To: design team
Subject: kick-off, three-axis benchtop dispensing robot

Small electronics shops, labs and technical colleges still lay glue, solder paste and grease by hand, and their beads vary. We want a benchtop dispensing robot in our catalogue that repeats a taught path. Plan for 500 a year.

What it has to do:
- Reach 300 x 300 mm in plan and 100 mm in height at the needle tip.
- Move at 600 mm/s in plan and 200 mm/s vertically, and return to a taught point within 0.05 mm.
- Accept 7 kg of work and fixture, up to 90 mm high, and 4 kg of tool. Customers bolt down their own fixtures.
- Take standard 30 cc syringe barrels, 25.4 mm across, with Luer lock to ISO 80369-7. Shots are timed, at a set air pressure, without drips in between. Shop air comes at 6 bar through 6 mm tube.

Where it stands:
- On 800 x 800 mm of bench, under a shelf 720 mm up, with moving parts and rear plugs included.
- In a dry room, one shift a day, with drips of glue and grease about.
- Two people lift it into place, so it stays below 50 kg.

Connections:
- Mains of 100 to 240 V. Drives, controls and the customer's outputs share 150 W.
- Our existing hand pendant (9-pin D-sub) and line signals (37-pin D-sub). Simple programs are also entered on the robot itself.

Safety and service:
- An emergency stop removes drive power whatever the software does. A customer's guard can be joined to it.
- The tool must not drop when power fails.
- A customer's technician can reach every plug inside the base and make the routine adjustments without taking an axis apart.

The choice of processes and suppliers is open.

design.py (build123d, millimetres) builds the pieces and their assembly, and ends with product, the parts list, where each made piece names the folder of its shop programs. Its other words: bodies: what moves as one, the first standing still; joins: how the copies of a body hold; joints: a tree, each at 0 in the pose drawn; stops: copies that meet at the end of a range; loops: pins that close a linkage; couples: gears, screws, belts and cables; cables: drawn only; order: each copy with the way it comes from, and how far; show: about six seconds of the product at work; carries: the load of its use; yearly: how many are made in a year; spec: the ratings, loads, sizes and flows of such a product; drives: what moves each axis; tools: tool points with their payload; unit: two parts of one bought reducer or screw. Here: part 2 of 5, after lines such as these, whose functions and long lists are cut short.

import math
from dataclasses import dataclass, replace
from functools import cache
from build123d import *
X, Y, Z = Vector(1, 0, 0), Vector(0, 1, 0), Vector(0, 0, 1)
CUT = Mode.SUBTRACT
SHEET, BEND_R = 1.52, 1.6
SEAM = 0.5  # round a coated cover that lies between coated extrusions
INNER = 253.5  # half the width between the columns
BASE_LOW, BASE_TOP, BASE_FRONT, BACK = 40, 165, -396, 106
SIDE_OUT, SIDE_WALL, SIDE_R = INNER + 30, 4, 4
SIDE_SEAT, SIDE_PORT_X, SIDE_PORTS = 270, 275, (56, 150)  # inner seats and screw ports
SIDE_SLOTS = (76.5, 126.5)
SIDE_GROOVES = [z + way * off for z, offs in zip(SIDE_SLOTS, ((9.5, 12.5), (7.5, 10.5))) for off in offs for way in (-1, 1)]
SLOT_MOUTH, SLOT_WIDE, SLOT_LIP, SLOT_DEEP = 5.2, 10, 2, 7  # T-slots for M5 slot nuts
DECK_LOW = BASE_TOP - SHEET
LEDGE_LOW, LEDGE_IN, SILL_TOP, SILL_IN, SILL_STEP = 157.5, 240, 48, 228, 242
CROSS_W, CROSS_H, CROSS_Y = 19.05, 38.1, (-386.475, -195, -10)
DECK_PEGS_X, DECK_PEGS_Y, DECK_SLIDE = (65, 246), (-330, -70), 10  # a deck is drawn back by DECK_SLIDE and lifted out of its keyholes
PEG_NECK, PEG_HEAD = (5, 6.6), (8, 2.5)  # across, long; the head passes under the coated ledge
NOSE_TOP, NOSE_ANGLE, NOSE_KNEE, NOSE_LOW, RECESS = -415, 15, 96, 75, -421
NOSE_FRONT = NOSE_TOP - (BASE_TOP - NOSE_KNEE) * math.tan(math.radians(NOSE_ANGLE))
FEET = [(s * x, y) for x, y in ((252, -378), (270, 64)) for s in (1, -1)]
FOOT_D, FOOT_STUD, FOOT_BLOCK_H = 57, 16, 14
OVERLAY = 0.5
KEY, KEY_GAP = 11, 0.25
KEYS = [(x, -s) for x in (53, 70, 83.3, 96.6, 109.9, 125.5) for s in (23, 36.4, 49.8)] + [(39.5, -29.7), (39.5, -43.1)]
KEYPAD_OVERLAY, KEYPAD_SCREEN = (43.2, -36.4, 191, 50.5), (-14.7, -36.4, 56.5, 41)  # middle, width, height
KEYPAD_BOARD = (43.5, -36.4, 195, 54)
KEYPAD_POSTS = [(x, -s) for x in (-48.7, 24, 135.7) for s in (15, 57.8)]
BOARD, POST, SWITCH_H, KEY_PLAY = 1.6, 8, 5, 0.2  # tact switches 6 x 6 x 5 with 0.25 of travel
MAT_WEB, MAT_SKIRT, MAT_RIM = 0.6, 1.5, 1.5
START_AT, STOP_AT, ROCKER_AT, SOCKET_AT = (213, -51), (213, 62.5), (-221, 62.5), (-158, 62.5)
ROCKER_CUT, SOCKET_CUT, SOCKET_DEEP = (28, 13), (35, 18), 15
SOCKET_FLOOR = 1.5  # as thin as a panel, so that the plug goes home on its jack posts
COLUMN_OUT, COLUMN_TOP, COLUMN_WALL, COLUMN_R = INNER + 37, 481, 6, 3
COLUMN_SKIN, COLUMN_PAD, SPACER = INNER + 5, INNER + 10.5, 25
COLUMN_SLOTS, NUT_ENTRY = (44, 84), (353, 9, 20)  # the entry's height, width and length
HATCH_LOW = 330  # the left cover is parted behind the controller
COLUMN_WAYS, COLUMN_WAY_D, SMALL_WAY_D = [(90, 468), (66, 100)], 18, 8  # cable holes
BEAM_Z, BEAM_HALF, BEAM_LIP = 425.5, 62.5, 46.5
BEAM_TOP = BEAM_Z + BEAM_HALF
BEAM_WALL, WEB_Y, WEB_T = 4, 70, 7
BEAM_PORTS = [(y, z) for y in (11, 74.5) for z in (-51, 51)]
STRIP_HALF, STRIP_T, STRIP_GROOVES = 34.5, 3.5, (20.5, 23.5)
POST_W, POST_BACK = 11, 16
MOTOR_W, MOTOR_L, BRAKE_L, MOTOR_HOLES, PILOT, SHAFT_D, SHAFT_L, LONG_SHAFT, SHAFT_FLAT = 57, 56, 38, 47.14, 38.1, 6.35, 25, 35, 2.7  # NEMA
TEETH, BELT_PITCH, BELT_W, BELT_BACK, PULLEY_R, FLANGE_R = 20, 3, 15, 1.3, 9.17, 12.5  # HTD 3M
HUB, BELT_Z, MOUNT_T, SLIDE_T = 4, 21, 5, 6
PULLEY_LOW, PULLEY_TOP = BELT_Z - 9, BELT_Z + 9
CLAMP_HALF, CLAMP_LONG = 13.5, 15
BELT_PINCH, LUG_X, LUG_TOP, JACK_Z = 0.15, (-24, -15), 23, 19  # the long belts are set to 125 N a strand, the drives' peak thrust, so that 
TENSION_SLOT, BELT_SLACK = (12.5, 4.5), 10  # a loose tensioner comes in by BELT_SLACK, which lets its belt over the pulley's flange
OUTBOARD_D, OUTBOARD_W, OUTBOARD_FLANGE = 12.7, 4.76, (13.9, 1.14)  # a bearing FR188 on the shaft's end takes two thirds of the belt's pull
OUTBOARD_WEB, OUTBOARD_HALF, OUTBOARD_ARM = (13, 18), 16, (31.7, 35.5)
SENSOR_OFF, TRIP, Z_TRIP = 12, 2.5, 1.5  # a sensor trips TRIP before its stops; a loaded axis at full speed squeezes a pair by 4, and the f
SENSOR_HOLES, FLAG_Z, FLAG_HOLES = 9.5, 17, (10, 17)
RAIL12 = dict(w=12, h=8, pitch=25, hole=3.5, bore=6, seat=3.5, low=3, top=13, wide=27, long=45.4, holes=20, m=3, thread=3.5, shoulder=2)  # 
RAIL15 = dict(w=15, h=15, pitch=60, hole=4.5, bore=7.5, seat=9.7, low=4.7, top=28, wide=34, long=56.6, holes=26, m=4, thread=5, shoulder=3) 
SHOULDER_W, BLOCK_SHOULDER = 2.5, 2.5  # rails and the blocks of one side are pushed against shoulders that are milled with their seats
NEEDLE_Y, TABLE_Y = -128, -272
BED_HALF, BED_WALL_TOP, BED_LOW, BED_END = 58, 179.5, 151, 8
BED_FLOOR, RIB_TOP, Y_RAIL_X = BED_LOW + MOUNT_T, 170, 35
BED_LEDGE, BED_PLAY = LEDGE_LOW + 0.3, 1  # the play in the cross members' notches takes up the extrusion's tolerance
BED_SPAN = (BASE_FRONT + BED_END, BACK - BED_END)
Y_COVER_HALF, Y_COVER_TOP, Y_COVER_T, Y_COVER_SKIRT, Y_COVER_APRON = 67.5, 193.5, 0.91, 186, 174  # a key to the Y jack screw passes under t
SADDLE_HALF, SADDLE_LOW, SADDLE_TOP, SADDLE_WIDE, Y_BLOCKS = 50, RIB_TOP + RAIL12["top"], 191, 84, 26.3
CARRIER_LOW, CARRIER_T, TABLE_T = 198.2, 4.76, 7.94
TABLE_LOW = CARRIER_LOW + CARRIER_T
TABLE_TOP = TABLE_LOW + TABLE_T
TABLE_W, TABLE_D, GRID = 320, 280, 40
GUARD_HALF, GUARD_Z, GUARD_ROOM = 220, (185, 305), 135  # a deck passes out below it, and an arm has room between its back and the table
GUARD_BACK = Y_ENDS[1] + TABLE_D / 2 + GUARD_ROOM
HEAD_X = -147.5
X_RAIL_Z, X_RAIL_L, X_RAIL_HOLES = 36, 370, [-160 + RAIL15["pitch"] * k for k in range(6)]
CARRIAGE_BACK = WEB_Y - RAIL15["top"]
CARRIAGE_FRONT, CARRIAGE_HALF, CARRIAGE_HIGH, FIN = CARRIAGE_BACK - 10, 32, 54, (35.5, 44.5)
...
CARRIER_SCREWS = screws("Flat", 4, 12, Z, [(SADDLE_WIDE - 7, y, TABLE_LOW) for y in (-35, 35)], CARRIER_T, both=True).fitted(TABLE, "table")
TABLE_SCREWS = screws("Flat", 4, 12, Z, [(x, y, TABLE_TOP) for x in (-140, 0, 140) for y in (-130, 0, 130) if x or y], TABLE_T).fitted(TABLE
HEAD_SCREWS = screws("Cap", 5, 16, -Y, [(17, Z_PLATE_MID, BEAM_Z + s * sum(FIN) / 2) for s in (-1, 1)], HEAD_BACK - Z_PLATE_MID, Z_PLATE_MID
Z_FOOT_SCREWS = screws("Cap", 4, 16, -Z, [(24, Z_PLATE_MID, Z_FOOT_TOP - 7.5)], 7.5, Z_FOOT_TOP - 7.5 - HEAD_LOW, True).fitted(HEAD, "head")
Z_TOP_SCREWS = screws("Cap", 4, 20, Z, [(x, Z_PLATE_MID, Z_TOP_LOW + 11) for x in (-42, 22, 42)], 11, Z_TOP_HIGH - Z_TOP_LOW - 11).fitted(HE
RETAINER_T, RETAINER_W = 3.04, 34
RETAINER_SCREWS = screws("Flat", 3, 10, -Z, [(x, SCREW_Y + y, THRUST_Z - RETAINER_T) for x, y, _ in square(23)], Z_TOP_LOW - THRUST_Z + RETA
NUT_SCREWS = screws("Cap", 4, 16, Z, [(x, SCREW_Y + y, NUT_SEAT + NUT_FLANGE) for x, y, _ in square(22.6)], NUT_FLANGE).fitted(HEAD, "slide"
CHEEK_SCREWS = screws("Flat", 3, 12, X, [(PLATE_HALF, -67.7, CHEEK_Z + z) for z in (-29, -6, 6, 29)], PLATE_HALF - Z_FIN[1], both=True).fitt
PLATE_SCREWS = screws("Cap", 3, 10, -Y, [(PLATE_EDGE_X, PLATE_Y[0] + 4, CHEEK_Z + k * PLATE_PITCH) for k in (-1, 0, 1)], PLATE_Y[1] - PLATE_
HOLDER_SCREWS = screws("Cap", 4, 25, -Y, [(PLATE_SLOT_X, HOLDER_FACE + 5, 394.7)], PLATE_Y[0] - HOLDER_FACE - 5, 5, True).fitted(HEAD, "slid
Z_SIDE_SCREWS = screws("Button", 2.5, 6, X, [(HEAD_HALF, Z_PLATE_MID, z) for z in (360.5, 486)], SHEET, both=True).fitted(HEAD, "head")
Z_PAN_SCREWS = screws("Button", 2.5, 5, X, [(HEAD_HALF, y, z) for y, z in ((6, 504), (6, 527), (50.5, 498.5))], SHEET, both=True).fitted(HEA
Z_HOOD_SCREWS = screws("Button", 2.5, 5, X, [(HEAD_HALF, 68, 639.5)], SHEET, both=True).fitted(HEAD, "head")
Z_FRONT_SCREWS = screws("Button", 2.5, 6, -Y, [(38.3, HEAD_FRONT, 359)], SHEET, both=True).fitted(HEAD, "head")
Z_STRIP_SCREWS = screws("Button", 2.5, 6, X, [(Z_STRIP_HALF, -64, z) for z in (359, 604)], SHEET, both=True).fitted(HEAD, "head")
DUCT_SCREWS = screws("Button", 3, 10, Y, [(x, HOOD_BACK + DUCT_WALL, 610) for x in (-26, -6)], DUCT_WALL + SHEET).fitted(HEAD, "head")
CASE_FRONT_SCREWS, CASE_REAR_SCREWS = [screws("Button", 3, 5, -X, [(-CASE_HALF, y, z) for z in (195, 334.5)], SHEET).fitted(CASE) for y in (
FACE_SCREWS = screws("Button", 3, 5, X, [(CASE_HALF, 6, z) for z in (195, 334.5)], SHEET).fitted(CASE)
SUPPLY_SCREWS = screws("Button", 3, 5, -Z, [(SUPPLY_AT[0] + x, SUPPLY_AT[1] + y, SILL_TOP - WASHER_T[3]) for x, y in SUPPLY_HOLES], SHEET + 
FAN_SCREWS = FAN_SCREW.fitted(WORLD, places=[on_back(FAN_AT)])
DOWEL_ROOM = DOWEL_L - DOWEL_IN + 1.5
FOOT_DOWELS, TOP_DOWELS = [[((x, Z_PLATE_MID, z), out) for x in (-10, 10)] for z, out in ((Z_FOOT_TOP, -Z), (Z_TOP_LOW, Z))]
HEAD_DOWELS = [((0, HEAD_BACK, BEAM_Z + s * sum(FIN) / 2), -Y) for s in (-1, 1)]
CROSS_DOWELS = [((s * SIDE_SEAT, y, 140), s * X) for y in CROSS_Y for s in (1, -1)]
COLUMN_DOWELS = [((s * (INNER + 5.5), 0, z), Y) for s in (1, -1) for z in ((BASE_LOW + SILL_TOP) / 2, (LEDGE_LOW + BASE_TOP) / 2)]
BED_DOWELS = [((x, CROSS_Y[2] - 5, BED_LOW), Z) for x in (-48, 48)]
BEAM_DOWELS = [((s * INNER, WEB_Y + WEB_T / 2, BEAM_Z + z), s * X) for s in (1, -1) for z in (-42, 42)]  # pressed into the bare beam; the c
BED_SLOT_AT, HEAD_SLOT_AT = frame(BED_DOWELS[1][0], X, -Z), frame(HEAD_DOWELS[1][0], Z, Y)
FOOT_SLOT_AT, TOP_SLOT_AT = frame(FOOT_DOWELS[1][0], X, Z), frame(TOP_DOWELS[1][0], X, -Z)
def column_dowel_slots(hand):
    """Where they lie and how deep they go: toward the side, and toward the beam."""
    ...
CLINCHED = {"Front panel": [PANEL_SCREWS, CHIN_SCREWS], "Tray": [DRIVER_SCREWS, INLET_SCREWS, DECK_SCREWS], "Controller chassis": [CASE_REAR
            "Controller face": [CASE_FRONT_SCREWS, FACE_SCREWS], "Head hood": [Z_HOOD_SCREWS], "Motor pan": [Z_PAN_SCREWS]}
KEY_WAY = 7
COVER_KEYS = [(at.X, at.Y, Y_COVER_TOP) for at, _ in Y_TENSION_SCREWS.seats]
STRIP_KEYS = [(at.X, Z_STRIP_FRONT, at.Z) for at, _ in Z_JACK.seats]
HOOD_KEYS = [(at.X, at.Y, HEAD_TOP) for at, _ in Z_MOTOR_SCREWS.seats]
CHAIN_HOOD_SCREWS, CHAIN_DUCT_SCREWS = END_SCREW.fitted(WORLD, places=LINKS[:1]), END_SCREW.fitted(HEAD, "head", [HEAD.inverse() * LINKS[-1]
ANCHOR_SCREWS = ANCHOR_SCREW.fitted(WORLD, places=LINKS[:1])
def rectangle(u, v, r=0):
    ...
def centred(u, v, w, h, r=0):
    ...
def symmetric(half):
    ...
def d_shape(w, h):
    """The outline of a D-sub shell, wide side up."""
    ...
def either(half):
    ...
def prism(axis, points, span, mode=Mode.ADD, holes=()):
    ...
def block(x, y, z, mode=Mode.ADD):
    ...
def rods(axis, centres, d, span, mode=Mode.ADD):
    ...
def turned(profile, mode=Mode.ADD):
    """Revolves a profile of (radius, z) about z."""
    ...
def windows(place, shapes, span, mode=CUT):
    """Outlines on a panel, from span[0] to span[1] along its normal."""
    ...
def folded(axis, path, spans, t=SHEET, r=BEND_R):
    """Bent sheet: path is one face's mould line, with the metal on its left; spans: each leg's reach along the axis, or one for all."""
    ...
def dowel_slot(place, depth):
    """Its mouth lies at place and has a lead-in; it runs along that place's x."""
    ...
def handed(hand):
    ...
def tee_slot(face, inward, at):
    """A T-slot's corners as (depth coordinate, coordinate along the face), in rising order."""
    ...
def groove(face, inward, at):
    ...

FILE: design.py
# ---------------------------------------------------------------- base

def side_section():
    marks = sorted([(z, tee_slot) for z in SIDE_SLOTS] + [(z, groove) for z in SIDE_GROOVES], key=lambda m: m[0])
    wall, (lower, upper) = SIDE_OUT - SIDE_WALL, SIDE_SLOTS
    seats = [(SIDE_SEAT, upper - 8), (wall, upper - 8), (wall, lower + 8), (SIDE_SEAT, lower + 8), (SIDE_SEAT, lower - 8), (wall, lower - 8)]
    points = [(SILL_IN, BASE_LOW + SHEET), (SILL_STEP, BASE_LOW + SHEET), (SILL_STEP, BASE_LOW), (SIDE_OUT, BASE_LOW), *[p for z, mark in marks for p in mark(SIDE_OUT, -1, z)],
              (SIDE_OUT, BASE_TOP, SIDE_R), (INNER, BASE_TOP), (INNER, DECK_LOW), (LEDGE_IN, DECK_LOW), (LEDGE_IN, LEDGE_LOW), (SIDE_SEAT, LEDGE_LOW),
              *seats, (wall, SIDE_PORTS[0] + 5.5), (SIDE_SEAT, SIDE_PORTS[0] + 5.5), (SIDE_SEAT, SILL_TOP), (SILL_IN, SILL_TOP)]
    return points, [(SIDE_PORT_X, z, 5) for z in SIDE_PORTS]


def keyholes(x):
    """In the ledge at x, for a deck's pegs"""
    slot = PEG_NECK[0] + 0.4
    windows(WORLD, [centred(x, y + DECK_SLIDE / 2, slot, DECK_SLIDE + slot, slot / 2) for y in DECK_PEGS_Y], (LEDGE_LOW, DECK_LOW))
    rods(Z, [(x, y + DECK_SLIDE) for y in DECK_PEGS_Y], PEG_HEAD[0] + 0.6, (LEDGE_LOW, DECK_LOW), CUT)


def base_side(hand):
    with BuildPart() as side:
        points, ports = side_section()
        prism(Y, points, (BASE_FRONT, 0), holes=ports)
        keyholes(DECK_PEGS_X[1])
        handed(hand)
        nut_entry = bores([(hand * SIDE_OUT, CROSS_Y[2], SIDE_SLOTS[0])], hand * X, COUNTERBORE[5], SLOT_DEEP, False)
        foot = bores([(*p, BASE_LOW) for p in FEET[:2]], -Z, 8, SILL_TOP - BASE_LOW, thread=True)
        return drilled(side, clear(CROSS_SCREWS), clear(CAP_SCREWS), clear(LEDGE_SCREWS), tapped(COLUMN_SCREWS), tapped(BOTTOM_SCREWS, SILL_TOP - BASE_LOW - SHEET), nut_entry, foot,
                       dowel_holes(CROSS_DOWELS), dowel_seats(COLUMN_DOWELS))


@cache
def make_right_side():
    return base_side(1)


@cache
def make_left_side():
    return base_side(-1)


@cache
def make_cross_member():
    with BuildPart() as member:
        block(either(SIDE_SEAT), either(CROSS_W / 2), (LEDGE_LOW - CROSS_H, LEDGE_LOW))
        block(either(BED_HALF + BED_PLAY), either(CROSS_W), (BED_LOW, LEDGE_LOW), CUT)
        holes = tapped(CROSS_SCREWS) + tapped(LEDGE_SCREWS) + tapped(BED_SCREWS) + clear(PANEL_SCREWS), tapped(CLIP_SCREWS), tapped(REAR_BONDS) + dowel_seats(CROSS_DOWELS + BED_DOWELS)
        return drilled(member, *[carried(Pos(0, -y, 0), some) for y, some in zip(CROSS_Y, holes)])  # all three are drilled alike


NOSE = [(BASE_FRONT, BASE_TOP), (NOSE_TOP, BASE_TOP), (NOSE_FRONT, NOSE_KNEE), (NOSE_FRONT, NOSE_LOW), (RECESS, NOSE_LOW)]


def corner_cap(hand):
    with BuildPart() as cap:
        prism(X, [*NOSE, (RECESS, BASE_LOW), (BASE_FRONT, BASE_LOW)], (INNER, SIDE_OUT))
        prism(Y, [(INNER, BASE_LOW), (SIDE_OUT, BASE_LOW), (SIDE_OUT, BASE_TOP, SIDE_R), (INNER, BASE_TOP)], (NOSE_FRONT, BASE_FRONT), Mode.INTERSECT)
        block((SIDE_SEAT - 12, SIDE_SEAT), (BASE_FRONT, BASE_FRONT + 19), (SILL_TOP + 0.2, 100))  # tongue
        handed(hand)
        return drilled(cap, tapped(CAP_SCREWS, 12))


@cache
def make_right_corner_cap():
    return corner_cap(1)


@cache
def make_left_corner_cap():
    return corner_cap(-1)


def key_outlines(keys, w, h, gap=0):
    return [centred(x, y, w + 2 * gap, h + 2 * gap, 1.2 + gap) for x, y in keys]


def earth_holes(piece):
    return bores([at for name, at in EARTH_STUDS if name == f"{piece}-1"], Z, 4, SHEET)


@cache
def make_front_panel():
    with BuildPart() as panel:
        folded(X, [(BASE_FRONT, 147.5), *NOSE, (RECESS, BASE_LOW + SHEET), (RECESS + 21, BASE_LOW + SHEET)], either(INNER - 0.3))
        windows(SLOPE, [centred(*KEYPAD_SCREEN, 0.5), *key_outlines(KEYS, KEY, KEY, KEY_GAP)], (-SHEET, 0))
        windows(APRON, [centred(*ROCKER_AT, *ROCKER_CUT), centred(*SOCKET_AT, *SOCKET_CUT, 1)], (-SHEET, 0))
        slope = bores([(*p, 0) for p in KEYPAD_POSTS], Z, CLINCH_HOLE, SHEET) + bores([(*START_AT, 0)], Z, 19.2, SHEET)
        return drilled(panel, carried(SLOPE, slope), carried(APRON, bores([(*STOP_AT, 0)], Z, 16.5, SHEET)), clear(RECESS_SCREWS), clinched(*CLINCHED["Front panel"]), earth_holes("Front panel"))


@cache
def make_socket_recess():
    with BuildPart() as recess:
        block(either(28), either(11.5), (0, SOCKET_DEEP + SOCKET_FLOOR))
        prism(Z, centred(0, 0, *SOCKET_CUT, 3), (SOCKET_FLOOR, SOCKET_DEEP + SOCKET_FLOOR), CUT)
        prism(Z, centred(0, 0, 18.4, 10, 3), (0, SOCKET_FLOOR), CUT)  # D-sub 9
        return drilled(recess, carried(PENDANT.inverse(), tapped(RECESS_SCREWS)), bores(PENDANT_EARS, -Z, 3.2, SOCKET_FLOOR))


@cache
def make_keypad_overlay():
    with BuildPart() as overlay:
        prism(Z, centred(*KEYPAD_OVERLAY, 1), (0, OVERLAY))
        windows(WORLD, [centred(*KEYPAD_SCREEN, 0.5), *key_outlines(KEYS, KEY, KEY, KEY_GAP)], (0, OVERLAY))
        return drilled(overlay)


def key_mat(keys, w, h):
    """Keys on a web behind the panel, with a free skirt round them; its rim stands on the board, and a plunger ends KEY_PLAY above each switch."""
    u, v = [(min(k[i] for k in keys) - size / 2 - MAT_SKIRT, max(k[i] for k in keys) + size / 2 + MAT_SKIRT) for i, size in enumerate((w, h))]
    web = -SHEET - MAT_WEB
    with BuildPart() as mat:
        prism(Z, rectangle((u[0] - MAT_RIM, u[1] + MAT_RIM), (v[0] - MAT_RIM, v[1] + MAT_RIM), 3.5 + MAT_RIM), (-POST, -SHEET))
        prism(Z, rectangle(u, v, 3.5), (-POST, web), CUT)
        windows(WORLD, key_outlines(keys, w, h), (-SHEET, OVERLAY + 0.8), Mode.ADD)
        rods(Z, keys, 4, (SWITCH_H + KEY_PLAY - POST, web))
        return drilled(mat)


@cache
def make_key_mat():
    return key_mat(KEYS, KEY, KEY)


def bare_board(w, h, posts):
    with BuildPart() as board:
        prism(Z, centred(0, 0, w, h, 2), (0, BOARD), holes=[(*p, 3.2) for p in posts])
    return board.part


def about(board, points):
    return [(x - board[0], y - board[1]) for x, y in points]


@cache
def make_keypad_board():
    return bare_board(*KEYPAD_BOARD[2:], about(KEYPAD_BOARD, KEYPAD_POSTS))


@cache
def make_main_board():
    return bare_board(*MAIN_BOARD, MAIN_POSTS)


@cache
def make_timer_board():
    return bare_board(*CASE_BOARD[2:], about(CASE_BOARD, CASE_POSTS))


DECK_MID = Vector((BED_HALF + INNER) / 2, (BASE_FRONT + BACK) / 2, BASE_TOP - SHEET / 2)


@cache
def make_deck():
    with BuildPart() as deck:
        block(either((INNER - BED_HALF) / 2 - SEAM), either((BACK - BASE_FRONT) / 2 - SEAM), either(SHEET / 2))
        studs = bores([(*p, BASE_TOP) for p in DECK_PEGS], Z, 3, SHEET) + [replace(h, at=h.at + Z * SHEET) for h in earth_holes("Deck")]
        return drilled(deck, carried(Pos(-DECK_MID), studs + clear(DECK_SCREWS)))


PEG_L = PEG_NECK[1] + PEG_HEAD[1]
DECK_PEG = [(PEG_NECK[0] / 2 - 0.2, PEG_L), (PEG_NECK[0] / 2, PEG_L - 0.2), (PEG_NECK[0] / 2, PEG_HEAD[1]), (PEG_HEAD[0] / 2 - 0.5, PEG_HEAD[1]), (PEG_HEAD[0] / 2, PEG_HEAD[1] - 0.5), (PEG_HEAD[0] / 2, 0)]


@cache
def make_deck_peg():  # on a flush stud, with thread locker
    with BuildPart() as peg:
        turned([(0, PEG_L), *DECK_PEG, (0, 0)])
        return drilled(peg, bores([(0, 0, PEG_L)], Z, 3, PEG_L, thread=True))


@cache
def make_bottom_plate():
    with BuildPart() as plate:
        prism(Z, rectangle(either(SILL_STEP - 0.4), (RECESS + 4, BACK), 2), (BASE_LOW, BASE_LOW + SHEET))
        windows(WORLD, [centred(12 * k, -250, 5, 50, 2.5) for k in range(-8, 9)], (BASE_LOW, BASE_LOW + SHEET))  # air inlet
        return drilled(plate, clear(BOTTOM_SCREWS), clear(CHIN_SCREWS), earth_holes("Bottom plate"))


@cache
def make_tray():
    with BuildPart() as tray:
        folded(X, [(TRAY_FRONT, SILL_TOP + 15), (TRAY_FRONT, SILL_TOP), (BACK + SHEET, SILL_TOP), (BACK + SHEET, DECK_LOW - SHEET - BEND_R)], [either(TRAY_HALF), either(TRAY_HALF), either(SIDE_OUT)])
        for s in (-1, 1):  # ledges under the decks' rear edges
            folded(X, [(BACK + SHEET, DECK_LOW - 10), (BACK + SHEET, DECK_LOW), (BACK - 14, DECK_LOW)], tuple(sorted((s * (BED_HALF + 15), s * TRAY_HALF))))
        grille = [(FAN_AT[0], FAN_AT[1] + 7 * k, 2 * math.sqrt(27 ** 2 - (7 * k) ** 2) // 1 - 2, 4, 2) for k in range(-3, 4)]
        for shape in [(*INLET_AT, 28.5, 32.5, 2), (*IO_AT, DB37_PITCH + 3.2, 3.2, 1.6), *grille]:
            prism(Y, centred(*shape), (BACK, BACK + SHEET), CUT)
        windows(on_back(IO_AT), [d_shape(*DB37_CUT)], (-SHEET, 0))
        sockets = bores([(x, BACK + SHEET, z) for x, z in ROUND_AT], Y, 16.2, SHEET)
        posts = bores([(MAIN_AT[0] + x, MAIN_AT[1] + y, TRAY_TOP) for x, y in MAIN_POSTS], Z, CLINCH_HOLE, SHEET)
        return drilled(tray, sockets, posts, earth_holes("Tray"), clinched(*CLINCHED["Tray"]), clear(TRAY_SCREWS), clear(SUPPLY_SCREWS, WASHER_T[3]), clear(FAN_SCREWS, thick=SHEET))


# ---------------------------------------------------------------- bridge

def column_section():
    pads = [p for lo, hi in ((25, 36), (58, 68)) for p in ((COLUMN_PAD, lo), (COLUMN_SKIN, lo), (COLUMN_SKIN, hi), (COLUMN_PAD, hi))]
    return [(INNER, 0), (COLUMN_OUT, 0, COLUMN_R), (COLUMN_OUT, COLUMN_WALL), (COLUMN_PAD, COLUMN_WALL), *pads, (COLUMN_PAD, BACK - COLUMN_WALL), (COLUMN_OUT, BACK - COLUMN_WALL),
            (COLUMN_OUT, BACK, COLUMN_R), (INNER, BACK), *[p for y in reversed(COLUMN_SLOTS) for p in reversed(tee_slot(INNER, 1, y))]]


def column(hand):
    with BuildPart() as post:
        prism(Z, column_section(), (BASE_LOW, COLUMN_TOP))
        for y in COLUMN_SLOTS:  # where the slot nuts go in
            prism(X, centred(y, *NUT_ENTRY, NUT_ENTRY[1] / 2), (INNER, INNER + SLOT_LIP), CUT)
        handed(hand)
        for place, depth in column_dowel_slots(hand):
            dowel_slot(place, depth)
        over_slot = lambda p: any(abs(p.position.Y - y) < SLOT_WIDE / 2 for y in COLUMN_SLOTS)
        studs = seated([p for p in SPACERS if not over_slot(p)], 3, 6.8) + seated([p for p in SPACERS if over_slot(p)], 3, COLUMN_PAD - INNER - SLOT_DEEP, True)
        ways = bores([(hand * COLUMN_PAD, y, z) for y, z in COLUMN_WAYS], hand * X, COLUMN_WAY_D, COLUMN_PAD - INNER)
        access = bores([(hand * SIDE_PORT_X, BACK, z) for z in SIDE_PORTS], Y, 7, COLUMN_WALL)  # for the driver, behind the tray's flange
        return drilled(post, studs, ways, access, clear(COLUMN_SCREWS), clear(BEAM_SCREWS), clear(POST_SCREWS), clear(X_JACK, thick=COLUMN_PAD - INNER),
                       tapped(FOOT_BLOCK_SCREWS), tapped(COLUMN_CAP_SCREWS), tapped(TRAY_SCREWS, COLUMN_WALL), tapped(GUARD_SCREWS, COLUMN_WALL), dowel_holes(COLUMN_DOWELS[::2]), dowel_holes(BEAM_DOWELS[::2], COLUMN_PAD - INNER))


@cache
def make_right_column():
    return column(1)


@cache
def make_left_column():
    return column(-1)


def column_cover(hand, low=BASE_LOW, top=COLUMN_TOP):
    with BuildPart() as cover:
        block((COLUMN_PAD + SPACER, COLUMN_PAD + SPACER + SHEET), (COLUMN_WALL + SEAM, BACK - COLUMN_WALL - SEAM), (low, top - SEAM))
        handed(hand)
        return drilled(cover, clear(COVER_SCREWS), clear(HANGER_SCREWS, BRACKET_T), clear(TIE_SCREWS, SHEET + BRACKET_T))


@cache
def make_right_column_cover():
    return column_cover(1)


@cache
def make_left_column_cover():
    return column_cover(-1, top=HATCH_LOW)


@cache
def make_column_hatch():  # opens on the X belt's jack screw and the cables
    return column_cover(-1, low=HATCH_LOW)


def column_cap(hand):
    with BuildPart() as cap:
        prism(Z, [(INNER, 0), (COLUMN_OUT, 0, COLUMN_R), (COLUMN_OUT, BACK, COLUMN_R), (INNER, BACK)], (COLUMN_TOP, BEAM_TOP))
        handed(hand)
        return drilled(cap, clear(COLUMN_CAP_SCREWS))


@cache
def make_right_column_cap():
    return column_cap(1)


@cache
def make_left_column_cap():
    return column_cap(-1)


FOOT_BLOCK_AT = Pos(*FEET[2], BASE_LOW)


@cache
def make_foot_block():
    with BuildPart() as foot:
        block((COLUMN_PAD - FEET[2][0], COLUMN_PAD - FEET[2][0] + 24), either(17), (0, FOOT_BLOCK_H))
        return drilled(foot, bores([(0, 0, 0)], -Z, 8, FOOT_BLOCK_H, thread=True), carried(FOOT_BLOCK_AT.inverse(), clear(FOOT_BLOCK_SCREWS)))


X_SHOULDER = -X_RAIL_Z - RAIL15["w"] / 2  # the lower rail rests on it; the upper one is set by the carriage


def beam_section(spare=0):
    """spare: what the extrusion has on the rails' seats and the shoulder, to be milled off."""
    inside, nose, seat, half = BEAM_HALF - BEAM_WALL, WEB_Y - RAIL15["shoulder"], WEB_Y - spare, RAIL15["w"] / 2 + 0.3
    pads = [(seat, half - X_RAIL_Z), (WEB_Y, half - X_RAIL_Z), (WEB_Y, X_RAIL_Z - half), (seat, X_RAIL_Z - half), (seat, X_RAIL_Z + half), (WEB_Y, X_RAIL_Z + half)] if spare else []
    seats = [(WEB_Y, X_SHOULDER - SHOULDER_W), (nose, X_SHOULDER - SHOULDER_W), (nose, X_SHOULDER + spare), (seat, X_SHOULDER + spare), *pads]
    rear = [(BACK, BEAM_HALF), (BACK, 47), (BACK - 4, 47), (BACK - 4, inside), (79, inside), (79, 46), (WEB_Y + WEB_T, 46), (WEB_Y + WEB_T, 25), (WEB_Y + 4, 25)]
    upper = [(WEB_Y, inside), (15.5, inside), (15.5, BEAM_LIP), (0, BEAM_LIP), (0, BEAM_HALF), *rear]
    return seats + upper + [(y, -z) for y, z in reversed(upper)], [(y, z, 4.2) for y, z in BEAM_PORTS]


CHAIN_WAY, CHAIN_WAY_R, SHELF_WAY, SENSOR_WAY = ((-180, -150), (80, 101.5)), 4.5, (-172, 119), (190, -38.5)  # cable holes


@cache
def make_beam():
    with BuildPart() as beam:
        points, ports = beam_section()
        prism(X, points, either(INNER), holes=ports)
        prism(Y, rectangle((BRACKET_IN - 1, INNER + 10), either(BRACKET_LEG[0] - 0.5), 4.5), (WEB_Y, WEB_Y + WEB_T), CUT)  # for the motor
        prism(Z, rectangle(*CHAIN_WAY, CHAIN_WAY_R), (BEAM_HALF - BEAM_WALL, BEAM_HALF), CUT)
        ways = bores([(s * SENSOR_WAY[0], WEB_Y + WEB_T, SENSOR_WAY[1]) for s in (-1, 1)], Y, SMALL_WAY_D, WEB_T)
        keys = bores([(HEAD_X + at.X, WEB_Y + 4, at.Z) for at, _ in X_CLAMP_SCREWS.seats], Y, 6, 4)  # to reach the belt clamp's screws
        keys += bores([(at.X, WEB_Y + 4, at.Z) for at, _ in X_TENSION_SCREWS.seats], Y, 12, 4)  # and the tensioner's
        keys += bores([(at.X, at.Y, BEAM_HALF) for at, _ in X_SENSOR_SCREWS.seats], Z, 6.5, BEAM_WALL)  # and the sensors'
        outside = tapped(BEAM_SCREWS) + tapped(BEAM_COVER_SCREWS, 4) + tapped(ANCHOR_SCREWS, BEAM_WALL) + dowel_seats(BEAM_DOWELS)
        return drilled(beam, ways, keys, carried(BEAM.inverse(), outside), tapped(X_RAIL_SCREWS, WEB_T), clear(BRACKET_SCREWS),
                       [replace(h, at=h.at - Z * BEAM_WALL, out=-Z) for h in tapped(X_SENSOR_SCREWS, BEAM_WALL)])


def strip_section():
    marks = sorted(s * z for z in STRIP_GROOVES for s in (-1, 1))
    return [(0, -STRIP_HALF), *[p for z in marks for p in groove(0, 1, z)], (0, STRIP_HALF), (STRIP_T, STRIP_HALF), (STRIP_T, -STRIP_HALF)]


@cache
def make_beam_strip():
    with BuildPart() as strip:
        prism(X, strip_section(), either(INNER - SEAM))
        return drilled(strip, carried(BEAM.inverse(), clear(STRIP_SCREWS)))


@cache
def make_strip_post():
    with BuildPart() as post:
        block((INNER - POST_W, INNER), (STRIP_T, POST_BACK), either(STRIP_HALF))
        return drilled(post, carried(BEAM.inverse(), tapped(STRIP_SCREWS) + tapped(POST_SCREWS, POST_W)))


@cache
def make_beam_cover():
    with BuildPart() as cover:
        folded(X, [(DUCT_Y[1] + 1, BEAM_HALF), (BACK, BEAM_HALF), (BACK, -BEAM_HALF)], [either(INNER), either(SIDE_OUT)])
        for at, _ in X_TENSION_SCREWS.seats:  # a key reaches the X tensioner's lock screws with nothing taken off
            prism(Y, centred(at.X, at.Z, TENSION_SLOT[0], 5, 2.5), (BACK, BACK + SHEET), CUT)
        return drilled(cover, carried(BEAM.inverse(), clear(BEAM_COVER_SCREWS)), bores([(*SHELF_WAY, BEAM_HALF)], Z, 7, SHEET))


def bracket(hand):
    block((BRACKET_IN, INNER - 0.5), (X_MOUNT - MOUNT_T, WEB_Y), either(BRACKET_LEG[1]))
    block((BRACKET_IN, INNER), (X_MOUNT, WEB_Y), either(BRACKET_LEG[0]), CUT)
    handed(hand)


def tension_slots(s):
    return [centred(at.X, at.Y, *TENSION_SLOT, TENSION_SLOT[1] / 2) for at, _ in s.seats]


def pilot(place):
    return carried(place, bores([(0, 0, 0)], -Z, PILOT, MOUNT_T, fit=True))

@cache
def make_motor_bracket():
    with BuildPart() as part:
        bracket(1)
        return drilled(part, pilot(X_DRIVE), clear(X_MOTOR_SCREWS), tapped(X_OUTBOARD_SCREWS, MOUNT_T), tapped(BRACKET_SCREWS), seated(X_STOPS))


@cache
def make_idler_bracket():
    with BuildPart() as part:
        bracket(-1)
        windows(X_IDLER, tension_slots(REAR_LOCK_SCREW), (0, MOUNT_T))
        return drilled(part, tapped(BRACKET_SCREWS), seated(X_STOPS))


@cache
def make_carriage():
    with BuildPart() as carriage:
        block(either(CARRIAGE_HALF), (CARRIAGE_FRONT, CARRIAGE_BACK), either(CARRIAGE_HIGH))
        for s in (-1, 1):
            block(either(CARRIAGE_HALF), (HEAD_BACK, CARRIAGE_FRONT), sorted(s * z for z in FIN))
        ledge = RAIL15["wide"] / 2 - X_RAIL_Z  # rests on the lower block
        block(either(CARRIAGE_HALF), (CARRIAGE_BACK, CARRIAGE_BACK + BLOCK_SHOULDER), (ledge, ledge + 5))
        return drilled(carriage, clear(X_GUIDE_SCREWS), clear(X_CLAMP_SCREWS), tapped(X_FLAG_SCREWS), carried(BEAM.inverse(), tapped(HEAD_SCREWS) + dowel_seats(HEAD_DOWELS)))


# ---------------------------------------------------------------- pieces that both belt drives share

PIN_SEAT, PIN_COLLAR, PIN_D, PIN_GROOVE, PIN_TOP = 6, 6.8, 4.99, 3.2, PULLEY_TOP + 2.2  # g6 in the bearings 685
IDLER_PIN = [(0, MOUNT_T + 0.2), (PIN_SEAT / 2 - 0.3, MOUNT_T + 0.2), (PIN_SEAT / 2 + 0.015, MOUNT_T + 0.8), (PIN_SEAT / 2 + 0.015, MOUNT_T + SLIDE_T), (PIN_COLLAR / 2, MOUNT_T + SLIDE_T), (PIN_COLLAR / 2, PULLEY_LOW),
             (PIN_D / 2, PULLEY_LOW), (PIN_D / 2, PULLEY_TOP + 0.05), (PIN_GROOVE / 2, PULLEY_TOP + 0.05), (PIN_GROOVE / 2, PULLEY_TOP + 0.75), (PIN_D / 2, PULLEY_TOP + 0.75),
             (PIN_D / 2, PIN_TOP - 0.4), (PIN_D / 2 - 0.4, PIN_TOP), (0, PIN_TOP)]


@cache
def make_idler_pin():
    with BuildPart() as pin:
        turned(IDLER_PIN)
    return pin.part


@cache
def make_tension_slide():
    with BuildPart() as slide:
        prism(Z, rectangle((LUG_X[0], 13), either(22), 2), (MOUNT_T, MOUNT_T + SLIDE_T))
        block(LUG_X, either(6), (MOUNT_T, LUG_TOP))
        windows(WORLD, tension_slots(TOP_LOCK_SCREW), (MOUNT_T, MOUNT_T + SLIDE_T))
        return drilled(slide, bores([(0, 0, MOUNT_T + SLIDE_T)], Z, PIN_SEAT, SLIDE_T, fit=True), bores([(LUG_X[0], 0, JACK_Z)], -X, 3, LUG_X[1] - LUG_X[0], thread=True),
                       tapped(REAR_LOCK_SCREW, SLIDE_T))


@cache
def make_bearing_bracket():
    with BuildPart() as part:
        (inner, outer), (low, high), toe, nose = OUTBOARD_WEB, OUTBOARD_ARM, 29, -9.5
        sole, foot = MOUNT_T, MOUNT_T + OUTBOARD_SCREW.grip
        prism(Y, [(inner, sole), (toe, sole), (toe, foot), (outer, foot), (outer, high), (nose, high), (nose, low), (inner, low)], either(OUTBOARD_HALF))
        return drilled(part, bores([(0, 0, low)], -Z, OUTBOARD_D - 0.01, high - low, fit=True), clear(OUTBOARD_SCREW))  # N7


@cache
def make_belt_block():
    with BuildPart() as grip:
        block(either(CLAMP_LONG), (-PULLEY_R, 5), either(CLAMP_HALF))
        for k in range(-2, 3):
            block((k * BELT_PITCH - 0.95, k * BELT_PITCH + 0.95), (-PULLEY_R, -PULLEY_R + 1.2), either(CLAMP_HALF), CUT)
        return drilled(grip, tapped(GRIP_SCREW), tapped(CLAMP_SCREW))


@cache
def make_belt_cap():
    with BuildPart() as cap:
        block(either(CLAMP_LONG), (-PULLEY_R - GRIP_SCREW.grip, -PULLEY_R), either(CLAMP_HALF))
        block(either(CLAMP_LONG), (BELT_PINCH - PULLEY_R - BELT_BACK, -PULLEY_R), either(BELT_W / 2 + 0.2), CUT)
        return drilled(cap, clear(GRIP_SCREW))


@cache
def make_flag():
    with BuildPart() as flag:
        folded(Z, [(0, FLAG_HOLES[1] + 4), (0, -SHEET / 2), (SENSOR_OFF + TRIP, -SHEET / 2)], either(4))
        return drilled(flag, clear(FLAG_SCREW))


# ---------------------------------------------------------------- Y axis and table

Y_SHOULDER = Y_RAIL_X + RAIL12["w"] / 2


def bed_section(spare=0):
    """spare: what the extrusion has on the rails' seats and shoulders, to be milled off."""
    inner, outer, seat, top = Y_SHOULDER - RAIL12["w"], Y_SHOULDER + SHOULDER_W, RIB_TOP + spare, RIB_TOP + RAIL12["shoulder"]
    rib = [(outer, BED_FLOOR), (outer, top), (Y_SHOULDER - spare, top), (Y_SHOULDER - spare, seat), (inner, seat), (inner, BED_FLOOR)]
    return symmetric([(BED_HALF, BED_LOW), (BED_HALF, BED_LEDGE), (BED_HALF + 13, BED_LEDGE), (BED_HALF + 13, DECK_LOW), (BED_HALF, DECK_LOW), (BED_HALF, BED_WALL_TOP), (BED_HALF - 3, BED_WALL_TOP),
                      (BED_HALF - 3, BED_FLOOR), *rib])


BED_WAY = (49.3, -362)  # cable hole


@cache
def make_bed():
    with BuildPart() as bed:
        prism(Y, bed_section(), BED_SPAN)
        prism(Z, centred(Y_SHOULDER + 6.25, Y_SENSOR.position.Y, 13.5, 20, 6), (BED_FLOOR, BED_WALL_TOP), CUT)  # room for the sensor, cut past the shoulder's face so that no fin stays
        for x in either(DECK_PEGS_X[0]):
            keyholes(x)
        dowel_slot(BED_SLOT_AT, MOUNT_T)
        return drilled(bed, pilot(Y_DRIVE), clear(Y_MOTOR_SCREWS), clear(BED_SCREWS), tapped(Y_RAIL_SCREWS), tapped(Y_TENSION_SCREWS, MOUNT_T), tapped(Y_OUTBOARD_SCREWS, MOUNT_T), tapped(FRONT_END_SCREWS),
                       tapped(REAR_END_SCREWS), seated(Y_SENSOR_POSTS, 3, MOUNT_T, True), dowel_holes(BED_DOWELS[:1], MOUNT_T), bores([(*BED_WAY, BED_FLOOR)], Z, SMALL_WAY_D, MOUNT_T))


END_BLOCK_AT = Pos(0, BASE_FRONT + BED_END / 2, 0)


@cache
def make_end_block():
    with BuildPart() as end:
        half, top = Y_COVER_HALF - Y_COVER_T, Y_COVER_TOP - Y_COVER_T
        prism(Y, symmetric([(BED_HALF, BED_LOW), (BED_HALF, Y_COVER_SKIRT, 3.5), (half, Y_COVER_SKIRT), (half, top, 2.2)]), either(BED_END / 2))
        jack = [Bore(at + out * JACK_SINK, out, CLEAR[3], BED_END, True, step=(COUNTERBORE[3], JACK_SINK)) for at, out in Y_JACK.seats]
        return drilled(end, carried(END_BLOCK_AT.inverse(), jack + seated(FRONT_POSTS, 4, BED_END, True) + clear(FRONT_END_SCREWS) + tapped(Y_COVER_SCREWS)))


@cache
def make_bed_cover():
    with BuildPart() as cover:
        folded(Y, [(Y_COVER_HALF, Y_COVER_SKIRT), (Y_COVER_HALF, Y_COVER_TOP), (-Y_COVER_HALF, Y_COVER_TOP), (-Y_COVER_HALF, Y_COVER_SKIRT)], (BASE_FRONT, BACK), Y_COVER_T, 2)
        folded(X, [(BASE_FRONT + 9, Y_COVER_TOP), (BASE_FRONT - 3, Y_COVER_TOP), (BASE_FRONT - 3, Y_COVER_APRON)], [either(Y_COVER_HALF - Y_COVER_T - 2), either(Y_COVER_HALF)], Y_COVER_T, 2)
        return drilled(cover, clear(Y_COVER_SCREWS), bores(COVER_KEYS, Z, KEY_WAY, Y_COVER_T))


@cache
def make_saddle():
    with BuildPart() as saddle:
        roof, low, neck = BED_LOW + BELT_Z + CLAMP_HALF, BED_WALL_TOP + 1, Y_COVER_SKIRT - 1
        prism(Y, symmetric([(18, roof), (18, SADDLE_LOW), (56.5, SADDLE_LOW), (56.5, low), (SADDLE_WIDE, low), (SADDLE_WIDE, CARRIER_LOW), (Y_COVER_HALF + 2.5, CARRIER_LOW),
                            (Y_COVER_HALF + 2.5, neck), (Y_COVER_HALF - 4, neck), (Y_COVER_HALF - 4, SADDLE_TOP)]), either(SADDLE_HALF))
        block((-BED_HALF, -Y_RAIL_X - RAIL12["wide"] / 2), either(SADDLE_HALF), (low, SADDLE_LOW))  # shoulder for the left blocks
        prism(Z, rectangle(either(18), (SADDLE_HALF - 30, SADDLE_HALF + 10), 8.5), (roof, BED_LOW + OUTBOARD_ARM[1] + 1), CUT)  # passes over the bearing bracket
        return drilled(saddle, clear(Y_GUIDE_SCREWS), clear(Y_CLAMP_SCREWS), tapped(CARRIER_SCREWS), tapped(Y_FLAG_SCREWS))


@cache
def make_carrier():
    with BuildPart() as carrier:
        prism(Z, centred(0, 0, TABLE_W - 4, TABLE_D, 1), (CARRIER_LOW, TABLE_LOW))
        lightening = [centred(s * 80, t * 87, 100, 56, 8) for s in (-1, 1) for t in (-1, 1)] + [centred(0, 0, 110, 80, 8)]
        windows(WORLD, lightening, (CARRIER_LOW, TABLE_LOW))
        return drilled(carrier, clear(CARRIER_SCREWS), tapped(TABLE_SCREWS, CARRIER_T))


@cache
def make_table():
    with BuildPart() as table:
        prism(Z, centred(0, 0, TABLE_W, TABLE_D, 1), (TABLE_LOW, TABLE_TOP))
        grid = [(i * GRID, j * GRID, TABLE_TOP) for i in range(-3, 4) for j in range(-3, 4)]
        edges = [h for s in (-1, 1) for h in bores([(s * TABLE_W / 2, k * GRID, TABLE_LOW + TABLE_T / 2) for k in range(-2, 3)], s * X, 3, 8, False, thread=True)]
        return drilled(table, bores(grid, Z, 4, TABLE_T, thread=True), edges, clear(TABLE_SCREWS))


@cache
def make_table_guard():  # stands round the rear end of the table's travel
    with BuildPart() as guard:
        folded(Z, symmetric([(-SIDE_OUT, BACK), (-GUARD_HALF, BACK), (-GUARD_HALF, GUARD_BACK)]), GUARD_Z)
        return drilled(guard, clear(GUARD_SCREWS))


# ---------------------------------------------------------------- head

def head_plan(inset=0):
    """The right half of the room inside the covers, from the strip round to the side."""
    nose, front, side = Z_STRIP_HALF - SHEET - inset, HEAD_FRONT + SHEET + inset, HEAD_IN - inset
    return [(nose, Z_STRIP_FRONT + 2, 2), (nose, front, 3.5), (side - HEAD_CHAMFER, front), (side, front + HEAD_CHAMFER)]


@cache
def make_back_plate():
    with BuildPart() as plate:
        block(either(HEAD_IN), (Z_BED, HEAD_BACK), (Z_FOOT_TOP, Z_TOP_LOW))
        for s in (-1, 1):  # the rails' shoulders
            block(sorted((s * (Z_RAIL_X + RAIL12["w"] / 2), s * HEAD_IN)), (Z_BED - RAIL12["shoulder"], Z_BED), (Z_FOOT_TOP, Z_TOP_LOW))
        dowel_slot(HEAD_SLOT_AT, DOWEL_ROOM)
        return drilled(plate, clear(HEAD_SCREWS), tapped(Z_RAIL_SCREWS), tapped(Z_FOOT_SCREWS), tapped(Z_TOP_SCREWS), tapped(Z_SIDE_SCREWS), tapped(Z_SENSOR_SCREWS), tapped(Z_JACK, HEAD_BACK - Z_BED),
                       dowel_seats(FOOT_DOWELS + TOP_DOWELS), dowel_holes(HEAD_DOWELS[:1]))


@cache
def make_foot_plate():
    with BuildPart() as plate:
        prism(Z, symmetric([*head_plan(), (HEAD_IN, HEAD_BACK)]), (HEAD_LOW, Z_FOOT_TOP))
        dowel_slot(FOOT_SLOT_AT, DOWEL_ROOM)
        seat = bores([(0, SCREW_Y, Z_FOOT_TOP)], Z, 13, Z_FOOT_TOP - HEAD_LOW, fit=True, step=(16, 5.5))  # the bearing 688 floats here
        return drilled(plate, seat, clear(Z_FOOT_SCREWS), tapped(Z_SIDE_SCREWS), tapped(Z_FRONT_SCREWS), tapped(Z_STRIP_SCREWS), seated(Z_STOPS), dowel_holes(FOOT_DOWELS[:1]))


Z_SENSOR_WAY = (Z_FLAG_X, Z_BED - 5)  # cable hole


@cache
def make_top_plate():
    with BuildPart() as plate:
        prism(Z, symmetric([*head_plan(), (HEAD_IN, HEAD_BACK), (29.5, HEAD_BACK, 3.5), (29.5, HOOD_BACK - SHEET)]), (Z_TOP_LOW, Z_TOP_HIGH))
        block(either(HEAD_IN), (4, HOOD_BACK), (Z_TOP_LOW, Z_MOTOR_FACE), CUT)
        slots = [centred(at.X, at.Y, 4.5, 8.5, 2.25) for at, _ in Z_MOTOR_SCREWS.seats] + [centred(0, SCREW_Y + Z_CENTRES, PILOT + 0.3, PILOT + 4.3, PILOT / 2 + 0.15)]
        windows(WORLD, slots, (Z_MOTOR_FACE, Z_TOP_HIGH))
        dowel_slot(TOP_SLOT_AT, DOWEL_ROOM)
        seat = bores([(0, SCREW_Y, Z_TOP_LOW)], -Z, 18, Z_TOP_HIGH - Z_TOP_LOW, fit=True, step=(22, THRUST_Z + 2 * THRUST_W - Z_TOP_LOW))  # two bearings 708, back to back
        return drilled(plate, seat, clear(Z_TOP_SCREWS), tapped(RETAINER_SCREWS), tapped(Z_STRIP_SCREWS), tapped(DUCT_SCREWS), seated(Z_STOPS), dowel_holes(TOP_DOWELS[:1]),
                       bores([(*Z_SENSOR_WAY, Z_TOP_HIGH)], Z, 5, Z_TOP_HIGH - Z_TOP_LOW))


@cache
def make_retainer():
    with BuildPart() as ring:
        prism(Z, centred(0, SCREW_Y, RETAINER_W, RETAINER_W, 3), (THRUST_Z - RETAINER_T, THRUST_Z))
        return drilled(ring, bores([(0, SCREW_Y, THRUST_Z)], Z, 18, RETAINER_T), clear(RETAINER_SCREWS))


RING_L = 2.5
SPACER_RING = [(4.05, 0), (6, 0), (6, RING_L), (4.05, RING_L)]


@cache
def make_bearing_spacer():
    with BuildPart() as spacer:
        turned(SPACER_RING)
    return spacer.part


@cache
def make_slide():
    with BuildPart() as slide:
        block(either(47), Z_WING, Z_SLIDE)
        block((0, 47), Z_WING, Z_STRIKE)  # the right wing meets the stops
        shoulder = RAIL12["wide"] / 2 - Z_RAIL_X  # for the left blocks
        block((shoulder, 0), (Z_WING[1], Z_WING[1] + BLOCK_SHOULDER), Z_SLIDE)
        for lo, hi in ((Z_STRIKE[0] - 10, NUT_SEAT - NUT_L), (NUT_SEAT, Z_STRIKE[1] + 10)):
            prism(Y, rectangle((shoulder + SHOULDER_W, 19), (lo, hi), 3.5), (Z_WING[0], Z_BED), CUT)
        block(either(18), (SCREW_Y - 16, Z_WING[0]), (NUT_SEAT - NUT_L, NUT_SEAT))
        block(either(18), (Z_WING[1], SCREW_Y + 16), (NUT_SEAT - NUT_L, NUT_SEAT))
        for s in (-1, 1):
            block(sorted(s * x for x in Z_FIN), (PLATE_Y[1] + 0.5, Z_WING[0]), (CHEEK_Z - CHEEK_H / 2, CHEEK_Z + CHEEK_H / 2))
        return drilled(slide, bores([(0, SCREW_Y, NUT_SEAT)], Z, 24, NUT_L, fit=True), clear(Z_GUIDE_SCREWS), tapped(NUT_SCREWS), tapped(CHEEK_SCREWS, Z_FIN[1] - Z_FIN[0]), tapped(Z_FLAG_SCREWS))


CHEEK_AT = Pos(0, 0, CHEEK_Z)


@cache
def make_cheek():
    with BuildPart() as cheek:
        block((Z_FIN[1], PLATE_HALF), (PLATE_Y[1], CHEEK_BACK), either(CHEEK_H / 2))
        return drilled(cheek, carried(CHEEK_AT.inverse(), clear(CHEEK_SCREWS) + tapped(PLATE_SCREWS)))


@cache
def make_tool_plate():
    with BuildPart() as plate:
        thick = PLATE_Y[1] - PLATE_Y[0]
        prism(Y, rectangle(either(PLATE_HALF), PLATE_Z, 1.5), PLATE_Y)
        for x in either(PLATE_SLOT_X):
            for z in (485, 530):
                prism(Y, centred(x, z, 4.4, 34.4, 2.2), PLATE_Y, CUT)
        row = bores([(x, PLATE_Y[0], CHEEK_Z + k * PLATE_PITCH) for x in either(PLATE_EDGE_X) for k in range(-2, 3)], -Y, CLEAR[3], thick, step=(7, PLATE_SCREWS.sink))
        spare = bores([(x, PLATE_Y[0], z) for x in either(PLATE_SLOT_X) for z in (359.7, 434.7)], -Y, 4, thick, thread=True)
        return drilled(plate, row, spare, tapped(HOLDER_SCREWS, thick))


RING_FRONT = NEEDLE_Y - 18
RING_PLAN = [(8, RING_FRONT), (HOLDER_HALF, NEEDLE_Y - 4)]
GUIDE_SCREW = Pos(*GUIDE_SCREW_AT, HOLDER_TOP + GUIDE_T)


@cache
def make_syringe_holder():
    with BuildPart() as holder:
        back, (sole, foot), toe = PLATE_Y[0], HOLDER_FOOT, NEEDLE_Y - 10
        prism(X, [(back, HOLDER_TOP), (RING_FRONT, HOLDER_TOP), (RING_FRONT, HOLDER_ARM), (HOLDER_FACE, HOLDER_ARM), (HOLDER_FACE, HOLDER_KNEE + 3, 6), (HOLDER_FACE - 11, foot, 4.5),
                  (toe, foot), (toe, sole), (HOLDER_FACE + 2, sole), (back, HOLDER_KNEE)], either(HOLDER_HALF))
        prism(Z, symmetric([*RING_PLAN, (HOLDER_HALF, back)]), (sole, HOLDER_TOP), Mode.INTERSECT)
        for s in (-1, 1):
            prism(Z, [(s * 6, toe), (s * HOLDER_HALF, NEEDLE_Y + 6), (s * HOLDER_HALF, toe)], (sole, foot + 2), CUT)
        slant = Vector(-14, -12).normalized()
        side = bores([Vector(-14, NEEDLE_Y - 11, CLAMP_Z)], slant, 3, 6, thread=True)
        return drilled(holder, bores([(0, NEEDLE_Y, HOLDER_TOP)], Z, BARREL_D + 0.2, HOLDER_TOP - HOLDER_ARM, fit=True), bores([(0, NEEDLE_Y, sole)], -Z, ADAPTOR_THREAD, foot - sole, thread=True), clear(HOLDER_SCREWS),
                       bores([(0, RING_FRONT, CLAMP_Z)], -Y, 4, 5.6, thread=True), side, bores([(*GUIDE_SCREW_AT, HOLDER_TOP)], Z, 3, 7, False, thread=True))


@cache
def make_guide_ring():
    with BuildPart() as ring:
        prism(Z, symmetric([*[(*p, 3) for p in RING_PLAN], (HOLDER_HALF, NEEDLE_Y + 12, 3), (12, PLATE_Y[0] - 6, 3)]), (HOLDER_TOP, HOLDER_TOP + GUIDE_T))
        top = HOLDER_TOP + GUIDE_T
        return drilled(ring, bores([(0, NEEDLE_Y, top)], Z, BARREL_D + 0.4, GUIDE_T), bores([(*GUIDE_SCREW_AT, top)], Z, CLEAR[3], GUIDE_T))


HOSE_WAY = (-2, 641)


def head_cover(hand):
    with BuildPart() as cover:
        folded(Z, [(COVER_EDGE, HEAD_FRONT), (HEAD_HALF - HEAD_CHAMFER, HEAD_FRONT), (HEAD_HALF, HEAD_FRONT + HEAD_CHAMFER), (HEAD_HALF, HOOD_BACK)], (HEAD_LOW, HEAD_TOP))
        slit = HEAD_BACK + 1.6
        prism(X, [(HEAD_BACK, HEAD_LOW), (HOOD_BACK, HEAD_LOW), (HOOD_BACK, HOOD_LOW), (PAN_BACK, HOOD_LOW), (PAN_BACK, PAN_LOW), (slit, PAN_LOW), (slit, 539, 0.8), (HEAD_BACK, 539, 0.8)], (HEAD_IN, HEAD_HALF), CUT)
        handed(hand)
        return drilled(cover, *[clear(s) for s in (Z_SIDE_SCREWS, Z_PAN_SCREWS, Z_HOOD_SCREWS, Z_FRONT_SCREWS)], bores([(HEAD_HALF, *HOSE_WAY)], X, 7, SHEET))


@cache
def make_right_head_cover():
    return head_cover(1)


@cache
def make_left_head_cover():
    return head_cover(-1)


@cache
def make_head_strip():
    with BuildPart() as strip:
        folded(Z, [(-Z_STRIP_HALF, Z_STRIP_EDGE), (-Z_STRIP_HALF, Z_STRIP_FRONT), (Z_STRIP_HALF, Z_STRIP_FRONT), (Z_STRIP_HALF, Z_STRIP_EDGE)], (HEAD_LOW, HEAD_TOP))
        return drilled(strip, clear(Z_STRIP_SCREWS), bores(STRIP_KEYS, -Y, KEY_WAY, SHEET))


WINDOW_AT, WINDOW = (-36.5, 616.5), (12, 20, 3.5)  # for the cables
HOOD_WAY = centred(*WINDOW_AT, *WINDOW)


@cache
def make_head_hood():
    with BuildPart() as hood:
        flat = HEAD_IN - SHEET - BEND_R
        folded(X, [(HOOD_BACK, HOOD_LOW), (HOOD_BACK, HEAD_TOP), (0, HEAD_TOP)], [either(flat), either(HEAD_IN - 0.3)])
        prism(Z, symmetric([*head_plan(0.3), (HEAD_IN - 0.3, 0)]), (HEAD_TOP - SHEET, HEAD_TOP))
        folded(Z, [(HEAD_IN, 62), (HEAD_IN, HOOD_BACK), (-HEAD_IN, HOOD_BACK), (-HEAD_IN, 62)], (HOOD_LOW, HEAD_TOP - 5.5))
        leg, legs = HEAD_IN - 0.3, (-42, -12)  # two legs stand on the top plate
        for s in (-1, 1):
            block(sorted((s * (leg - SHEET - BEND_R), s * HEAD_HALF)), (legs[0] - 2, legs[1] + 2), (HEAD_TOP - SHEET, HEAD_TOP), CUT)
        folded(Y, [(leg, Z_TOP_HIGH), (leg, HEAD_TOP), (-leg, HEAD_TOP), (-leg, Z_TOP_HIGH)], legs)
        prism(Y, HOOD_WAY, (HOOD_BACK - SHEET, HOOD_BACK), CUT)
        return drilled(hood, clinched(Z_HOOD_SCREWS), clear(DUCT_SCREWS, DUCT_WALL), bores(HOOD_KEYS, Z, KEY_WAY, SHEET))


@cache
def make_motor_pan():
    with BuildPart() as pan:
        folded(Y, [(-HEAD_IN, 533), (-HEAD_IN, PAN_LOW), (HEAD_IN, PAN_LOW), (HEAD_IN, 533)], (HEAD_BACK + 0.5, 60))
        folded(X, [(50, PAN_LOW), (PAN_BACK, PAN_LOW), (PAN_BACK, HOOD_LOW - 0.5)], either(HEAD_IN - SHEET - BEND_R))
        return drilled(pan, clinched(Z_PAN_SCREWS))


def duct_section():
    y, z = DUCT_Y, (CHAIN_HIGH - DUCT_H / 2, CHAIN_HIGH + DUCT_H / 2)
    return rectangle(y, z, 2), rectangle((y[0] + DUCT_WALL, y[1] - DUCT_WALL), (z[0] + DUCT_WALL, z[1] - DUCT_WALL), 0.4)


@cache
def make_chain_duct():
    with BuildPart() as duct:
        outer, inner = duct_section()
        prism(X, outer, DUCT_X)
        prism(X, inner, DUCT_X, CUT)
        prism(Y, centred(*WINDOW_AT, WINDOW[0] + 2, WINDOW[1] + 2, WINDOW[2] + 1), (HOOD_BACK, HOOD_BACK + DUCT_WALL), CUT)  # clears the flange of the bush
        keys = bores([(at.X, DUCT_Y[1], at.Z) for at, _ in DUCT_SCREWS.seats], Y, 6.5, DUCT_WALL)
        return drilled(duct, bores([(at.X, HOOD_BACK, at.Z) for at, _ in DUCT_SCREWS.seats], -Y, CLEAR[3], DUCT_WALL), keys, clear(CHAIN_DUCT_SCREWS))


def chain_hood_section():
    (front, back), top = DUCT_Y, BEAM_TOP + DUCT_H - 1
    return [(front, BEAM_TOP), (front + DUCT_WALL, BEAM_TOP), (front + DUCT_WALL, top - DUCT_WALL, 0.4), (back - DUCT_WALL, top - DUCT_WALL, 0.4), (back - DUCT_WALL, BEAM_TOP), (back, BEAM_TOP), (back, top, 1), (front, top, 1)]


@cache
def make_chain_hood():
    with BuildPart() as hood:
        prism(X, chain_hood_section(), CHAIN_HOOD_X)
        return drilled(hood, clear(CHAIN_HOOD_SCREWS))


# ---------------------------------------------------------------- dispense controller

CASE_SEAM = CASE_TOP - 16

@cache
def make_controller_chassis():
    with BuildPart() as chassis:
        low = CASE_LOW + SHEET + BEND_R
        folded(Z, [(CASE_HALF, CASE_FRONT), (CASE_HALF, CASE_BACK), (-CASE_IN, CASE_BACK), (-CASE_IN, CASE_BACK - 16)], [(low + 2, CASE_SEAM - 0.3), (low + 2, CASE_TOP - 2.5), (low + 2, CASE_TOP - 7)])
        folded(Y, [(-CASE_IN + 0.3, CASE_LOW), (CASE_HALF, CASE_LOW), (CASE_HALF, CASE_LOW + 20)], (CASE_FRONT, CASE_BACK - 5))
        rear = [bores([(x, CASE_BACK, z)], Y, d + 0.2, SHEET) for (x, z), d in ((AIR_IN, 12), (AIR_OUT, 12), (CASE_SOCKET, 16))]
        heads = bores([(CASE_HALF, at.Y, at.Z) for at, _ in HANGER_SCREWS.seats], X, 10, SHEET)
        return drilled(chassis, *rear, heads, clear(FACE_SCREWS), carried(CASE.inverse(), clear(TIE_SCREWS, thick=SHEET)), clinched(*CLINCHED["Controller chassis"]))


@cache
def make_controller_cover():
    with BuildPart() as cover:
        folded(Y, [(CASE_HALF, CASE_SEAM), (CASE_HALF, CASE_TOP), (-CASE_HALF, CASE_TOP), (-CASE_HALF, CASE_LOW)], (CASE_FRONT, CASE_BACK), r=CASE_R)
        flat = CASE_IN - CASE_R
        prism(Z, symmetric([(FACE_HALF, FACE_Y), (flat, FACE_Y + 5), (flat, CASE_FRONT)]), (CASE_TOP - SHEET, CASE_TOP))
        return drilled(cover, clear(CASE_FRONT_SCREWS), clear(CASE_REAR_SCREWS))


NECKS = {"pressure": 16, "vacuum": 10}


@cache
def make_controller_face():
    with BuildPart() as face:
        top, flange = CASE_TOP - SHEET - 0.1, (CASE_LOW + 4, CASE_TOP - 7)
        folded(Z, [(-CASE_IN, 13), (-CASE_IN, CASE_FRONT - 1), (-FACE_HALF, FACE_Y), (FACE_HALF, FACE_Y), (CASE_IN, CASE_FRONT - 1), (CASE_IN, 13)],
               [flange, (CASE_LOW, top), (FACE_KNEE + 2.5, top), (CASE_LOW, top), flange])
        folded(X, [(FACE_Y, FACE_KNEE + 9), (FACE_Y, FACE_KNEE), (CASE_FRONT - 1.8, CASE_LOW)], either(FACE_HALF - 1.5))
        windows(FACE, [centred(*CASE_BEZEL, 0.5), *key_outlines(CASE_KEYS, *CASE_KEY, KEY_GAP)], (-SHEET, 0))
        front = bores([(*p, 0) for p in CASE_POSTS], Z, CLINCH_HOLE, SHEET) + [Bore(Vector(x, z, 0), Z, NECKS[k] + 0.2, SHEET, True) for k, (x, z, _) in KNOBS.items()]
        return drilled(face, carried(FACE, front), clinched(*CLINCHED["Controller face"]))


@cache
def make_controller_overlay():
    with BuildPart() as overlay:
        prism(Z, rectangle(either(FACE_HALF - 1), (FACE_KNEE + 1, CASE_TOP - 2), 1), (0, OVERLAY))
        windows(WORLD, [centred(*CASE_BEZEL, 0.5), *key_outlines(CASE_KEYS, *CASE_KEY, KEY_GAP)], (0, OVERLAY))
        return drilled(overlay, [Bore(Vector(x, z, OVERLAY), Z, NECKS[k] + 0.4, OVERLAY, True) for k, (x, z, _) in KNOBS.items()])


@cache
def make_controller_key_mat():
    return key_mat(CASE_KEYS, *CASE_KEY)
